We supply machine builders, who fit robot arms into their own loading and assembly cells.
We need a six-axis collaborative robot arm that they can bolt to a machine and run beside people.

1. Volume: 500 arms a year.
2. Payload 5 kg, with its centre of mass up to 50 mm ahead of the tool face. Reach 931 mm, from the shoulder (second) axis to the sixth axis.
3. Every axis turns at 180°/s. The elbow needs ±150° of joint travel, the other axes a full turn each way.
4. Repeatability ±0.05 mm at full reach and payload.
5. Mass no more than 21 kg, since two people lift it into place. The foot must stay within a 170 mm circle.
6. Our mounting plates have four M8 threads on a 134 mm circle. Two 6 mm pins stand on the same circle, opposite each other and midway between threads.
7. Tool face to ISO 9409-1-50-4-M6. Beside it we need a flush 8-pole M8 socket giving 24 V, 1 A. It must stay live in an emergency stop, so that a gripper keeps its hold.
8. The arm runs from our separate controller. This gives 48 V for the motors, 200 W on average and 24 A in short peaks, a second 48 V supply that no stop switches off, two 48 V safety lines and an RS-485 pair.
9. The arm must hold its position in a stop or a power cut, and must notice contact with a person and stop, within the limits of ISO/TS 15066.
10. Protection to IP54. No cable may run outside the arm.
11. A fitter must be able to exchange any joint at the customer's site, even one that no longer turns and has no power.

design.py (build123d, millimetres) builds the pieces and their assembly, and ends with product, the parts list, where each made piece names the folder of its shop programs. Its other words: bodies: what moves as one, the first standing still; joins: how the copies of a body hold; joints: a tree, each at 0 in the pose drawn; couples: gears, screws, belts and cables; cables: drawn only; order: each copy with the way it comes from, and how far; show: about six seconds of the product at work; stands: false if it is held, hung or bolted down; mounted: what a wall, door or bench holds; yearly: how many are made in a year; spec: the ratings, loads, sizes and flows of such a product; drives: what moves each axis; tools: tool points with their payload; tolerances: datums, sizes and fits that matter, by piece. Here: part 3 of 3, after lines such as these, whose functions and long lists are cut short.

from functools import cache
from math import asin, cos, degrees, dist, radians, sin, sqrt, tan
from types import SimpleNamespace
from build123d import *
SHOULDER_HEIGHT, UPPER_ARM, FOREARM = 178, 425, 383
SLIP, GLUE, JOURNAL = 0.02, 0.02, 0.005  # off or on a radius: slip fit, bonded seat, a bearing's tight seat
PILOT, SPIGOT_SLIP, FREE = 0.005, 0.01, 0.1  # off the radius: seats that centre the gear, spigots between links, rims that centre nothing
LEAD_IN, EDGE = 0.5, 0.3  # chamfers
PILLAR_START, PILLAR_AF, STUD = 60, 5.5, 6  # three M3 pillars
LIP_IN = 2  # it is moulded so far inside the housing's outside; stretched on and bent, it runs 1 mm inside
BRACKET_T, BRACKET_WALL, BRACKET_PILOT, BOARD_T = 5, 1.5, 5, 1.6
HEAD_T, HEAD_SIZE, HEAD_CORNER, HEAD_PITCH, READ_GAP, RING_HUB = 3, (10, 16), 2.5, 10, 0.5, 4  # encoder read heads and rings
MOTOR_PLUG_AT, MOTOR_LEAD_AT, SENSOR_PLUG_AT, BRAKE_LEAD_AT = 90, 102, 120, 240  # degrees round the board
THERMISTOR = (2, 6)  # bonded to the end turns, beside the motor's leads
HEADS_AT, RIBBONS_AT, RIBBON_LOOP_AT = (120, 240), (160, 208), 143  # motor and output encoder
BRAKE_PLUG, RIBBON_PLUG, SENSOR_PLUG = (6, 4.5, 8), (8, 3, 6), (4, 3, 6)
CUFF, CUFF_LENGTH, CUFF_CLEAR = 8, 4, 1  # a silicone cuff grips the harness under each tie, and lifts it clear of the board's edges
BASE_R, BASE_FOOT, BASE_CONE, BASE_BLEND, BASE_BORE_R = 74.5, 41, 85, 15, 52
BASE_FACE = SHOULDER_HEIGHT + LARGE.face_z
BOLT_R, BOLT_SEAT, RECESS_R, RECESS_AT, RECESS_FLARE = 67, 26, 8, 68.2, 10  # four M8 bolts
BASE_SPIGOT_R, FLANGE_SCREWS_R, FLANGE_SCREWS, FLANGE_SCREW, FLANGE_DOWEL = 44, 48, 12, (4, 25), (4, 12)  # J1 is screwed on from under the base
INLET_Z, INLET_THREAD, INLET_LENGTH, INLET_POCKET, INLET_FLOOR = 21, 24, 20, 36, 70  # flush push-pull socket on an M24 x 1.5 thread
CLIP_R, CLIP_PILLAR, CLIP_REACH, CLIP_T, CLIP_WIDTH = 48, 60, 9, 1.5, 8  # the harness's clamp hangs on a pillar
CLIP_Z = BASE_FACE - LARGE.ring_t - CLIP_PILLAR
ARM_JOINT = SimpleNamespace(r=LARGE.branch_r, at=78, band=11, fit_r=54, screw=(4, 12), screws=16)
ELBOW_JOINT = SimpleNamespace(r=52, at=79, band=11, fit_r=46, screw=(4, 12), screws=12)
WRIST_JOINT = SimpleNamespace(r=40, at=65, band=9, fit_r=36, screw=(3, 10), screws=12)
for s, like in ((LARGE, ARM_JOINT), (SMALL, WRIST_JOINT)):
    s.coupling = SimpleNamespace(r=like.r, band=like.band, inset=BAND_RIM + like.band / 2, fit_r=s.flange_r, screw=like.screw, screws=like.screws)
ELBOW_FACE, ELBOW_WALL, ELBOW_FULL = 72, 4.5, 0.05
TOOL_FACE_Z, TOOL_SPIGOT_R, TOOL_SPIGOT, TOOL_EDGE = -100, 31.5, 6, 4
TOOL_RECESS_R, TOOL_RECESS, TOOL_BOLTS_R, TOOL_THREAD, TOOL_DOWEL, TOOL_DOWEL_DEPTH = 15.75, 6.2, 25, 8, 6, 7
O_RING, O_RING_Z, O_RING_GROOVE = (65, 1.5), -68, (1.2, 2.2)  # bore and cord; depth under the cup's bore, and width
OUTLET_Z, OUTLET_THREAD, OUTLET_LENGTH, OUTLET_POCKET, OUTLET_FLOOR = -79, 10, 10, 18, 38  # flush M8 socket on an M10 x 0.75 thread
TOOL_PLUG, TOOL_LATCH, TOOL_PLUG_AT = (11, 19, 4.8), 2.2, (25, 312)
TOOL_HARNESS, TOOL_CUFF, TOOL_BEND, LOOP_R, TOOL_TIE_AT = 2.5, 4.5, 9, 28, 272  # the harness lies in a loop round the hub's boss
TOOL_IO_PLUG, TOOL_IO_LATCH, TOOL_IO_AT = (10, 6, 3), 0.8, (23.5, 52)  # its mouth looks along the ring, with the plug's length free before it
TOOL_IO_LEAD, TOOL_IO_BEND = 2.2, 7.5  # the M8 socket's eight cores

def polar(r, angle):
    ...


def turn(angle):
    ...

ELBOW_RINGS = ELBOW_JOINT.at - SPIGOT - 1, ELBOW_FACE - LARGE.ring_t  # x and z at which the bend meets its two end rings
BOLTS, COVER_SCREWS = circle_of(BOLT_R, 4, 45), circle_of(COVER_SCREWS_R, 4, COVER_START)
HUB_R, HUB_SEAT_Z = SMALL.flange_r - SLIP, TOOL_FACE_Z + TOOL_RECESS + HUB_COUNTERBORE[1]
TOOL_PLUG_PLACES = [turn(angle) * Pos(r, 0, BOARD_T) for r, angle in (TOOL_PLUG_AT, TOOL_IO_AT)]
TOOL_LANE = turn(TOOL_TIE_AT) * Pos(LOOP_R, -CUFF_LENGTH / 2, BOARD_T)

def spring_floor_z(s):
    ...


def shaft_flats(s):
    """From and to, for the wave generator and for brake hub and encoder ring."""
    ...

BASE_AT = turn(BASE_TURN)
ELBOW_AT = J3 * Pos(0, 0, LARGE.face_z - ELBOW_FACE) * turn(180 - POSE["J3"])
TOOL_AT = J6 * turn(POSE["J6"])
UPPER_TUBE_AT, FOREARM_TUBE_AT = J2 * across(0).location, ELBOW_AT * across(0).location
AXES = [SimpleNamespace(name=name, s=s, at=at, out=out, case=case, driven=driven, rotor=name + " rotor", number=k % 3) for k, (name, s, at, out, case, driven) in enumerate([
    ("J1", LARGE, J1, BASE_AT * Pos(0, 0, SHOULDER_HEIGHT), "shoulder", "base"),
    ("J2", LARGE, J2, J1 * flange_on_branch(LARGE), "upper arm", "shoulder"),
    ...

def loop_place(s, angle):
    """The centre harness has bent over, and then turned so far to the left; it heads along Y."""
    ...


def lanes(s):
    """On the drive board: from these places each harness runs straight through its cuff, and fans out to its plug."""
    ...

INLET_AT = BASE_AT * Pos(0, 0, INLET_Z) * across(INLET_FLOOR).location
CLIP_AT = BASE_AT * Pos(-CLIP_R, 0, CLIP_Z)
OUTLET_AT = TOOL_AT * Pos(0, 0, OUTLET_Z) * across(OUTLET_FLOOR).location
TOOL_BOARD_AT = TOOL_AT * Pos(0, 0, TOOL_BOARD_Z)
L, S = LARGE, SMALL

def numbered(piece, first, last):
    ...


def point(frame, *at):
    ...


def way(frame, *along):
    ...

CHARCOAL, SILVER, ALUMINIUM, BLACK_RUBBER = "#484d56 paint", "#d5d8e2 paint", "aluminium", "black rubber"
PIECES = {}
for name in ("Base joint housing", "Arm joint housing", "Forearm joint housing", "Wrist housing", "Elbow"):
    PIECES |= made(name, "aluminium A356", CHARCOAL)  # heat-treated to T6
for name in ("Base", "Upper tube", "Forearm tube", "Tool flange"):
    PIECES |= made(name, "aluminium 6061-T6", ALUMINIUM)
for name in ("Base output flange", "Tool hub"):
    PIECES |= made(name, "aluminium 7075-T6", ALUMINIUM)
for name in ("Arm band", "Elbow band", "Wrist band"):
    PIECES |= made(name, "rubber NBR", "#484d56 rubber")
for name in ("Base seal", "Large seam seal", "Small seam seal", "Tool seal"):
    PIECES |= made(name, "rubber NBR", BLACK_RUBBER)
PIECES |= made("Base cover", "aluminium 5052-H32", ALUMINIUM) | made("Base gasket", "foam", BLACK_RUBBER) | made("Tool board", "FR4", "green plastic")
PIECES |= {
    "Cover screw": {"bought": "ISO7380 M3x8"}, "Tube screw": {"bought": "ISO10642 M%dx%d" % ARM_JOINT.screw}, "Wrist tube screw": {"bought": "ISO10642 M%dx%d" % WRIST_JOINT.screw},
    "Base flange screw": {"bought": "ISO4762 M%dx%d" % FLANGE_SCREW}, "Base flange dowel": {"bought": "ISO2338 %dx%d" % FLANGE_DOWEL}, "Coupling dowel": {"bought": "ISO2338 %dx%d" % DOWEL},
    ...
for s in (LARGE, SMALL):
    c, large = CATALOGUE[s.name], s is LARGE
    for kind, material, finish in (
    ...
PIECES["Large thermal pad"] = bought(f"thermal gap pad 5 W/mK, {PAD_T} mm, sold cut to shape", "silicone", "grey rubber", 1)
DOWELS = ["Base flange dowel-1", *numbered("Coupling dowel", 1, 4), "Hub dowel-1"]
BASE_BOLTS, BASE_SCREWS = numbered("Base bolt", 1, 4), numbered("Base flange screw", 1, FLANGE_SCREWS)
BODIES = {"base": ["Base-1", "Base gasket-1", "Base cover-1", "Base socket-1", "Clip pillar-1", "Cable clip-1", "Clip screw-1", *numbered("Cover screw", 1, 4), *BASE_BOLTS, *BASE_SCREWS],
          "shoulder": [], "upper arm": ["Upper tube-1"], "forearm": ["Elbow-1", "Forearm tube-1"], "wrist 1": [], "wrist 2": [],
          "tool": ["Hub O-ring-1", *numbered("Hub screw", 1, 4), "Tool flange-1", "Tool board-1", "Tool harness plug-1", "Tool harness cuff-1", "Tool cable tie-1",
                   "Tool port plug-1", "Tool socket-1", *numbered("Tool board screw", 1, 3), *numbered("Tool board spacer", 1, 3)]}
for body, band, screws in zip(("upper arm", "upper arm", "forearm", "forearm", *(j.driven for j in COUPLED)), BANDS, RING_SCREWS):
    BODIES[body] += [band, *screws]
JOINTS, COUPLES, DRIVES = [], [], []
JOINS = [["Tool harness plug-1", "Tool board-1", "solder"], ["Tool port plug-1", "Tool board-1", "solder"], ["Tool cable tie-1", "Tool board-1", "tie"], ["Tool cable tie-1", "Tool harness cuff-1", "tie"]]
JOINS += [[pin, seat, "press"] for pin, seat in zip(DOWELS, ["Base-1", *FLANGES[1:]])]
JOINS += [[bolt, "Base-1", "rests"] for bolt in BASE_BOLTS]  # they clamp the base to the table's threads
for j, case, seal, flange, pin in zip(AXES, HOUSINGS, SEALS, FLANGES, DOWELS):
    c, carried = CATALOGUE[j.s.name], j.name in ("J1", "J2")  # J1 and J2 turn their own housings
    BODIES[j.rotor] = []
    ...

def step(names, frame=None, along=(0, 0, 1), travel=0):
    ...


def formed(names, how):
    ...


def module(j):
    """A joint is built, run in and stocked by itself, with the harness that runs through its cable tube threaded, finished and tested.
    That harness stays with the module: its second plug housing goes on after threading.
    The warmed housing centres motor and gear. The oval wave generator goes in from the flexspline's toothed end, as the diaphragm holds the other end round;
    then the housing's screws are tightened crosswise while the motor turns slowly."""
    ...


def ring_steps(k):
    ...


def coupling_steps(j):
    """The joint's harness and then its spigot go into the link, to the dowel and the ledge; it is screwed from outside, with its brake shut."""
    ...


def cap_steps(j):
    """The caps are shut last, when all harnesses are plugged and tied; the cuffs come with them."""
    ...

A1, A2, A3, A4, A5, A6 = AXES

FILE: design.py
ORDER = [
    {"group": "shoulder", "steps": [module(A1), step("@J1 module"), *coupling_steps(A2)]},
    step("Base-1"), step(DOWELS[0], BASE_AT, travel=20), step("@shoulder", BASE_AT, travel=30), step(BASE_SCREWS, BASE_AT, (0, 0, -1), 100),
    step("Base socket-1", INLET_AT, travel=30), step("Clip pillar-1", BASE_AT, (0, 0, -1), 100),
    step("Cable clip-1", BASE_AT, (0, 0, -1), 40), step("Clip screw-1", BASE_AT, (0, 0, -1), 40), step("Base gasket-1", BASE_AT, (0, 0, -1), 20), step("Base cover-1", BASE_AT, (0, 0, -1), 20),
    step(numbered("Cover screw", 1, 4), BASE_AT, (0, 0, -1), 20),
    *({"put": [bolt], "path": [[0, 0, 45], point(BASE_AT, x, y, 0)]} for bolt, (x, y) in zip(BASE_BOLTS, BOLTS)),
    {"group": "elbow joint", "steps": [step("Elbow-1"), *coupling_steps(A3)]},
    {"group": "wrist", "steps": [module(A6), step("@J6 module"), formed(["Hub O-ring-1"], "opened"), *coupling_steps(A5), *coupling_steps(A4)]},
    # The tool board's tie is only looped here; it is drawn tight round the cuff when the harness is plugged
    {"group": "tool board", "steps": [
        step("Tool board-1"), step(["Tool harness plug-1", "Tool port plug-1"], TOOL_AT, travel=20), formed(["Tool harness cuff-1"], "threaded"), formed(["Tool cable tie-1"], "tied")]},
    {"group": "tool flange", "steps": [
        step("Tool flange-1"), step("Tool socket-1", OUTLET_AT, travel=20), step(numbered("Tool board spacer", 1, 3), TOOL_AT, travel=40),
        step("@tool board", TOOL_AT, travel=40), step(numbered("Tool board screw", 1, 3), TOOL_AT, travel=40)]},
    step("Upper tube-1", UPPER_TUBE_AT, travel=60), *ring_steps(0), step("@elbow joint", UPPER_TUBE_AT, travel=60), *ring_steps(1),
    step("Forearm tube-1", FOREARM_TUBE_AT, travel=60), *ring_steps(2), step("@wrist", FOREARM_TUBE_AT, travel=60), *ring_steps(3),
    step("@tool flange", TOOL_AT, (0, 0, -1), 40), step(numbered("Hub screw", 1, 4), TOOL_AT, (0, 0, -1), 40), *(entry for j in AXES for entry in cap_steps(j))]


def via(body, frame, at, along):
    return [body, point(frame, *at), way(frame, *along)]


def backward(points):
    return [[body, at, [-v for v in along]] for body, at, along in reversed(points)]


def through_cuff(j, socket):
    """From a harness plug of the board back through its cuff."""
    lane = j.at * Pos(0, 0, j.s.board_z) * lanes(j.s)[socket]
    return [via(j.case, lane, (0, y, CUFF / 2), (0, -1, 0)) for y in (CUFF_LENGTH + j.s.fan, 0)]


def through_centre(j):
    """From the centre plug of the board, in the small joints round a rising loop, and down the cable tube to where it leaves the output flange."""
    s = j.s
    loop = [via(j.case, j.at * Pos(0, 0, s.board_z) * loop_place(s, angle), (0, 0, CUFF / 2 + s.loop_rise * cos(radians(angle / 2)) ** 2),
                (0, -1, s.loop_rise * sin(radians(angle)) / 2 / s.bend)) for angle in reversed(range(0, s.loop, 45))]
    z = s.board_z + BOARD_T + CUFF / 2 + s.loop_rise
    return [*through_cuff(j, "centre"), *loop, via(j.case, j.at, (0, 0, z - s.bend), (0, 0, -1)), via(j.driven, j.out, (0, 0, s.floor_z), (0, 0, -1))]


def through_branch(j):
    """From the branch plug of the board down beside the motor, and out into the branch."""
    s, (x, y) = j.s, j.s.riser
    z = s.board_z + BOARD_T + CUFF / 2
    return [*through_cuff(j, "branch"), via(j.case, j.at, (x, y, z - s.bend), (0, 0, -1)), via(j.case, j.at, (x, y, 2 * s.bend), (0, 0, -1)),
            via(j.case, j.at, (s.branch + s.floor_z - s.face_z, 0, 0), (1, 0, 0))]


def leads(j):
    """Motor, thermistor, brake and the two encoders, each to its plug under the board's rim; the ribbons hang in a slack loop.
    A point is an angle, a radius, a height and a heading (outward, round, up)."""
    s, rise, out = j.s, (0, 0, 1), (1, 0, 0)
    lead = lambda d, finish, *points: {"d": d, "finish": finish, "through": [via(j.case, j.at * turn(angle), (r, 0, z), along) for angle, r, z, along in points]}
    small_z, exit_r, loop_r = s.board_z - RIBBON_PLUG[2], s.encoder_r + 5, s.ribbon_r + 3
    return [
        lead(s.lead, "red rubber", (MOTOR_LEAD_AT, s.lead_r, s.stator_z[1], rise), (MOTOR_PLUG_AT, s.plug_r, s.board_z - s.motor_plug[2], rise)),
        lead(1, "white rubber", (s.thermistor_at, s.lead_r, s.stator_z[1] + THERMISTOR[1], rise), (s.thermistor_at, s.brake_r + 1.5, s.carrier_top_z, (1, 0, 1)), (SENSOR_PLUG_AT, s.ribbon_r, small_z, rise)),
        lead(2, "blue rubber", (BRAKE_LEAD_AT, s.brake_r, s.brake_top_z - 4, out), (BRAKE_LEAD_AT, s.plug_r, s.board_z - BRAKE_PLUG[2], rise)),
        lead(0.7, "grey rubber", (HEADS_AT[0], exit_r, s.bracket_z, (0, 0, -1)), (HEADS_AT[0] + 5, s.bracket_r, s.brake_top_z + 0.5, (2, 1, 0)),
             (RIBBON_LOOP_AT, loop_r, s.bracket_z - 5, (0, 1, 0)), (RIBBONS_AT[0], s.ribbon_r, small_z, rise)),
        lead(0.7, "grey rubber", (HEADS_AT[1], exit_r, s.bracket_top_z, rise), (HEADS_AT[1] - 8, s.bracket_r - 2, s.bracket_top_z + 3.5, (1, -1, 0)),
             (RIBBONS_AT[1] + 16, s.ribbon_r - 2, s.bracket_z, (0, 0, -1)), (RIBBONS_AT[1] + 8, s.ribbon_r, s.bracket_z - 5, (0, -1, 0)), (RIBBONS_AT[1], s.ribbon_r, small_z, rise))]


def in_base():
    """From the socket through the clip, which takes the twist and the pull, and in a slack turn up to J1."""
    clip_z = CLIP_Z - CLIP_T - L.harness / 2
    clip = [via("base", CLIP_AT, (CLIP_REACH, side * CLIP_WIDTH / 2, clip_z - CLIP_Z), (0, -1, 0)) for side in (1, -1)]
    return [via("base", INLET_AT, (0, 0, -INLET_LENGTH), (0, 0, -1)), via("base", BASE_AT, (-12, 31, clip_z), (-1, 0, 0)), *clip,
            via("base", BASE_AT, (-12, -31, clip_z + 2), (1, 0, 0.2)), via("base", BASE_AT, (6, -14, 50), (-0.2, 1, 1.2)), via("base", BASE_AT, (0, 0, BASE_FACE - 20), (0, 0, 1))]


def in_tool():
    """Out of the hub's slot and round its boss: the loop lets the flange stand 50 mm off while it is plugged."""
    z, slot, start = BOARD_T + TOOL_CUFF / 2, sqrt(LOOP_R * (LOOP_R - 2 * TOOL_BEND)), 180 + degrees(asin(TOOL_BEND / (LOOP_R - TOOL_BEND)))
    return [via("tool", TOOL_BOARD_AT, (0, 0, z + TOOL_BEND), (0, 0, -1)), *(via("tool", TOOL_BOARD_AT, (-x, 0, z), (-1, 0, 0)) for x in (TOOL_BEND, slot)),
            via("tool", TOOL_BOARD_AT * turn(start), (LOOP_R, 0, z), (0, 1, 0)),
            *(via("tool", TOOL_BOARD_AT * TOOL_LANE, (0, y, TOOL_CUFF / 2), (0, 1, 0)) for y in (0, CUFF_LENGTH)),
            via("tool", TOOL_BOARD_AT * TOOL_PLUG_PLACES[0], (0, -TOOL_PLUG[1] / 2, TOOL_CUFF / 2), (0, 1, 0))]


# Each harness is a bundle of loose, fine-stranded PTFE cores in an open braid, with no jacket: in a joint's turn they only wind round each other,
# which takes up 1 mm of the 10 mm of slack that is left between its ties. It is drawn as one taut cable
HARNESS = [
    (L.harness, in_base() + backward(through_centre(A1))),
    (L.harness, through_branch(A1)[:-1] + backward(through_centre(A2))),
    (L.harness, through_branch(A2) + backward(through_branch(A3))),
    (S.harness, through_centre(A3) + [via("forearm", ELBOW_AT, (ELBOW_RINGS[0], 0, 0), (1, 0, 0))] + backward(through_branch(A4))),
    (S.harness, through_centre(A4) + backward(through_branch(A5)[:-1])),
    (S.harness, through_centre(A5) + backward(through_branch(A6)[:-1])),
    (TOOL_HARNESS, through_centre(A6) + in_tool()),
    (TOOL_IO_LEAD, [via("tool", TOOL_BOARD_AT * TOOL_PLUG_PLACES[1], (0, -TOOL_IO_PLUG[1] / 2, TOOL_IO_PLUG[2] / 2), (0, -1, 0)),
                    via("tool", TOOL_AT, (OUTLET_FLOOR - OUTLET_LENGTH - TOOL_IO_BEND, TOOL_IO_BEND, OUTLET_Z), (0, -1, 0)), via("tool", OUTLET_AT, (0, 0, -OUTLET_LENGTH), (0, 0, 1))])]


def seats(face, *rounds, levels=()):
    """The face (r, z) that a piece seats on, its close round faces (r, z, band), of which the first is the second datum, and the faces whose height is held."""
    features = [{"at": [0, -r, z], "size": band, "ra": 1.6} for r, z, band in rounds] + [{"at": [0, -r, z], "place": 0.05} for r, z in levels]
    return {"general": "ISO 2768-mK", "datums": [[0, -face[0], face[1]], features[0]["at"]], "features": features}


def side_seat(x, r, band):
    return {"at": [x, 0, -r], "size": band, "ra": 1.6}


TOLERANCES = {
    "Tool flange": seats((TOOL_SPIGOT_R - 3, TOOL_FACE_Z), (TOOL_RECESS_R, TOOL_FACE_Z + 3, "H7"), (TOOL_SPIGOT_R, TOOL_FACE_Z + 3, "h8"), (S.flange_r, O_RING_Z, "H8")),
    "Tool hub": seats((S.relief_r + 1, S.spline_z[0]), (S.spline_r, S.spline_z[0] + 0.5, "H7"), (HUB_R, S.face_z - 2, "h8"), (S.flange_r - O_RING_GROOVE[0], O_RING_Z, "h9"),
                      (S.tube_seat_r, S.face_z, "H7")),
    "Base": seats((BASE_R - 2, 0), (BASE_SPIGOT_R, BASE_FACE - 2, "H7")),
    "Base output flange": seats((L.flange_r - 1, L.face_z), (BASE_SPIGOT_R - SPIGOT_SLIP, L.face_z - 1, "h7"), (L.spline_r, L.spline_z[0] + 0.5, "H7"), (L.tube_seat_r, L.face_z, "H7")),
    "Elbow": seats((L.dowel_r, ELBOW_FACE - L.spigot), (L.flange_r, ELBOW_FACE - 2, "H7")),
    "Upper tube": seats((ARM_JOINT.fit_r + 2, ARM_JOINT.at), *((ARM_JOINT.fit_r - SPIGOT_SLIP, z, "h7") for z in (ARM_JOINT.at - 1, UPPER_ARM - ARM_JOINT.at + 1))),
    "Forearm tube": seats((ELBOW_JOINT.fit_r + 2, ELBOW_JOINT.at), (ELBOW_JOINT.fit_r - SPIGOT_SLIP, ELBOW_JOINT.at - 1, "h7"), (WRIST_JOINT.fit_r, FOREARM - WRIST_JOINT.at, "H7"))}
TOLERANCES["Elbow"]["features"].append(side_seat(ELBOW_JOINT.at - 1, ELBOW_JOINT.fit_r, "H7"))
for name, s, branch in (("Base joint housing", L, (L.branch - 2, L.flange_r, "H7")), ("Arm joint housing", L, (ARM_JOINT.at - 1, ARM_JOINT.fit_r, "H7")),
                        ("Forearm joint housing", S, (WRIST_JOINT.at, WRIST_JOINT.fit_r - SPIGOT_SLIP, "h7")), ("Wrist housing", S, (S.branch - 2, S.flange_r, "H7"))):
    TOLERANCES[name] = seats((s.ledge_r + 1, s.ledge_z[0]), (s.gear_r, s.race_z[1], "H6"))
    TOLERANCES[name]["features"] += [side_seat(*branch), {"at": [0, LIP_IN - s.r, s.end_z], "place": 0.1, "ra": 0.8}]  # the seam seal's lip runs on that face
# The housing's one bore centres the gear's bearing and the motor's shield. Three heights held to 0.05 give the wave spring its room.
for s in (L, S):
    TOLERANCES |= {
        f"{s.name} front shield": seats((s.stator_r + 1, s.carrier_z), (s.gear_r - PILOT, s.shield_z + 2, "js6"), (s.bearing[1], s.front_bearing_z + 2, "H6"),
                                        (s.stator_r - PILOT, s.carrier_z + 1, "h6"), (s.in_seal[0], s.boss_z + 2, "H8"), levels=[(s.bearing[1] - 1, s.front_bearing_z)]),
        f"{s.name} motor carrier": seats((s.stator_r + 1, s.carrier_z), (s.stator_r, s.stack_z[0], "H7"), (s.bearing[1], s.rear_bearing_z + 2, "H7"),
                                         (s.pilot_r - SPIGOT_SLIP, s.pilot_z + 2, "h7"), (s.gear_r - FREE, s.carrier_z + 2, "h10"), levels=[(s.bearing[1] - 1, spring_floor_z(s))]),
        f"{s.name} motor shaft": seats((s.bearing[0] + 1, s.front_bearing_z + s.bearing[2]), (s.bearing[0] + JOURNAL, s.front_bearing_z, "js5"),
                                       (s.bearing[0] + JOURNAL, s.rear_bearing_z + 2, "js5"), (s.end_r - GLUE / 2, s.cam_z[0] + 3, "js5"), levels=[(s.bearing[0] + EDGE, s.rear_bearing_z)]),
        f"{s.name} output flange": seats((s.dowel_r, s.tip_z), (s.flange_r - SPIGOT_SLIP, s.face_z - 1, "h7"), (s.spline_r, s.spline_z[0] + 0.5, "H7"), (s.tube_seat_r, s.face_z, "H7")),
        f"{s.name} cable tube": seats((s.tube_r - 0.5, s.relief_z), (s.tube_seat_r - GLUE, s.face_z, "h7"), (s.tube_seat_r - JOURNAL, s.bracket_z, "js6")),
        f"{s.name} encoder bracket": seats((s.tube_bearing[1] + 1, s.bracket_z), (s.pilot_r, s.pilot_z + 2, "H7"), (s.tube_bearing[1] + GLUE / 2, s.bracket_z + 2, "JS6"),
                                           levels=[(s.tube_bearing[1] - 0.4, s.bracket_z + s.tube_bearing[2])])}
    TOLERANCES[f"{s.name} motor shaft"]["features"] += [{"at": [s.flat, 0, high - 2], "place": 0.05} for _, high in shaft_flats(s)]
    TOLERANCES[f"{s.name} encoder bracket"]["features"] += [{"at": [*polar(r, angle), z], "place": 0.05} for r, angle, z in (
        (s.encoder_r + 2, PILLAR_START, s.brake_top_z), (s.head_r, HEADS_AT[0], s.bracket_z + HEAD_T), (s.head_r, HEADS_AT[1], s.bracket_top_z - HEAD_T))]

product = {
    "name": "Six-axis collaborative robot arm",
    "yearly": 500,
    "pieces": PIECES,
    "bodies": BODIES,
    "joins": JOINS,
    "joints": JOINTS,

    "couples": COUPLES,
    "drives": DRIVES,
    "tools": [{"on": "Tool flange-1", "at": point(TOOL_AT, 0, 0, TOOL_FACE_Z), "payload_kg": 5}],
    # Rails, all from the controller, which is left out, through the base socket and from board to board with the RS-485 pair:
    #   Motor rail: 48 V, 24 A peak, behind the controller's contactor, 20 A fuse and braking resistor; three cores of 0.75 mm2 and three poles each way as far as J3.
    #     J2 at peak torque and full speed takes 22 A; the controller plans the moves of several axes within the 24 A.
    #   Wrist: a twelfth pole of the centre socket lies behind a slow 7 A fuse. J3's harness takes that one in place of the rail's three, and J1's and J2's leave it empty:
    #     one core of 0.5 mm2 out and two back, 5 A at rated load.
    #   Standing rail: 48 V, 1 A, from ahead of the contactor, behind a 2 A fuse, on a core of 0.25 mm2. No stop switches it off, so the tool keeps its grip and can be opened.
    #   Safety lines 1 and 2: 48 V, each behind a relay contact and a 2 A fuse of its own, on cores of 0.25 mm2. Line 1 feeds the six brakes, 0.75 A.
    #   Each drive board makes 12 V 0.3 A for gate drivers and lamps, and 3.3 V 0.2 A for controller and encoders, from the standing rail or from the motor rail.
    #   The tool board makes 24 V 1 A for the tool socket from the standing rail, behind a 1.5 A fuse.
    # Motors (phase currents: large 11 A, 17 A peak; small 3 A, 5 A peak): three half bridges of the joint's board, red lead to the motor plug.
    # Winding thermistors: an analogue input, white lead to the thermistor plug; a second thermistor sits at the bridges.
    # Brakes (48 V): from line 1 through two switches in series, one held by line 2 and one by the joint's controller; blue lead to the brake plug.
    #   A diode and a 54 V suppressor across each coil run its current down against 62 V, so the brake closes in about 25 ms.
    # Encoders: two SPI inputs of the board, grey ribbons to the encoder plugs.
    # Stop button: on the controller, two channels, stop category 1. The drives ramp down; the safety relay opens both lines at rest, or after 0.4 s at the latest,
    #   and the contactor 0.1 s after them. Either line alone closes every brake at once, and cuts every gate supply 60 ms later, so the motors hold the arm until the brakes do.
    #   With the contactor open and the lines on, a brake can be released to free a person while the bridges stay dead.
    "cables": [{"d": d, "finish": BLACK_RUBBER, "through": points} for d, points in HARNESS] + [cable for j in AXES for cable in leads(j)],
    "order": ORDER,
    "tolerances": TOLERANCES,
    "show": [
        {"move": {"J1": -50, "J2": -55, "J3": -5, "J4": -60, "J5": -20}, "seconds": 1.4},
        {"move": {"J2": -80, "J3": -10, "J4": -90}, "seconds": 0.7},
        {"move": {"J2": -45, "J3": 0, "J4": -45}, "seconds": 0.7},
        {"move": {"J1": 60, "J3": 25, "J4": -20, "J6": 180}, "seconds": 1.3},
        {"move": {"J2": -90, "J3": 15, "J4": -75, "J5": 30, "J6": 360}, "seconds": 1.1},
        {"move": {"J1": 0, "J2": 0, "J3": 0, "J4": 0, "J5": 0, "J6": 0}, "seconds": 2}],
    "stands": False,
    "mounted": ["Base-1"],
    "spec": {"grams": 21000, "volts": 48, "watts": 200, "ip": 54, "mates": [["Tool flange-1", "PCD 50"], ["Base-1", f"PCD {2 * BOLT_R}"]]},
}
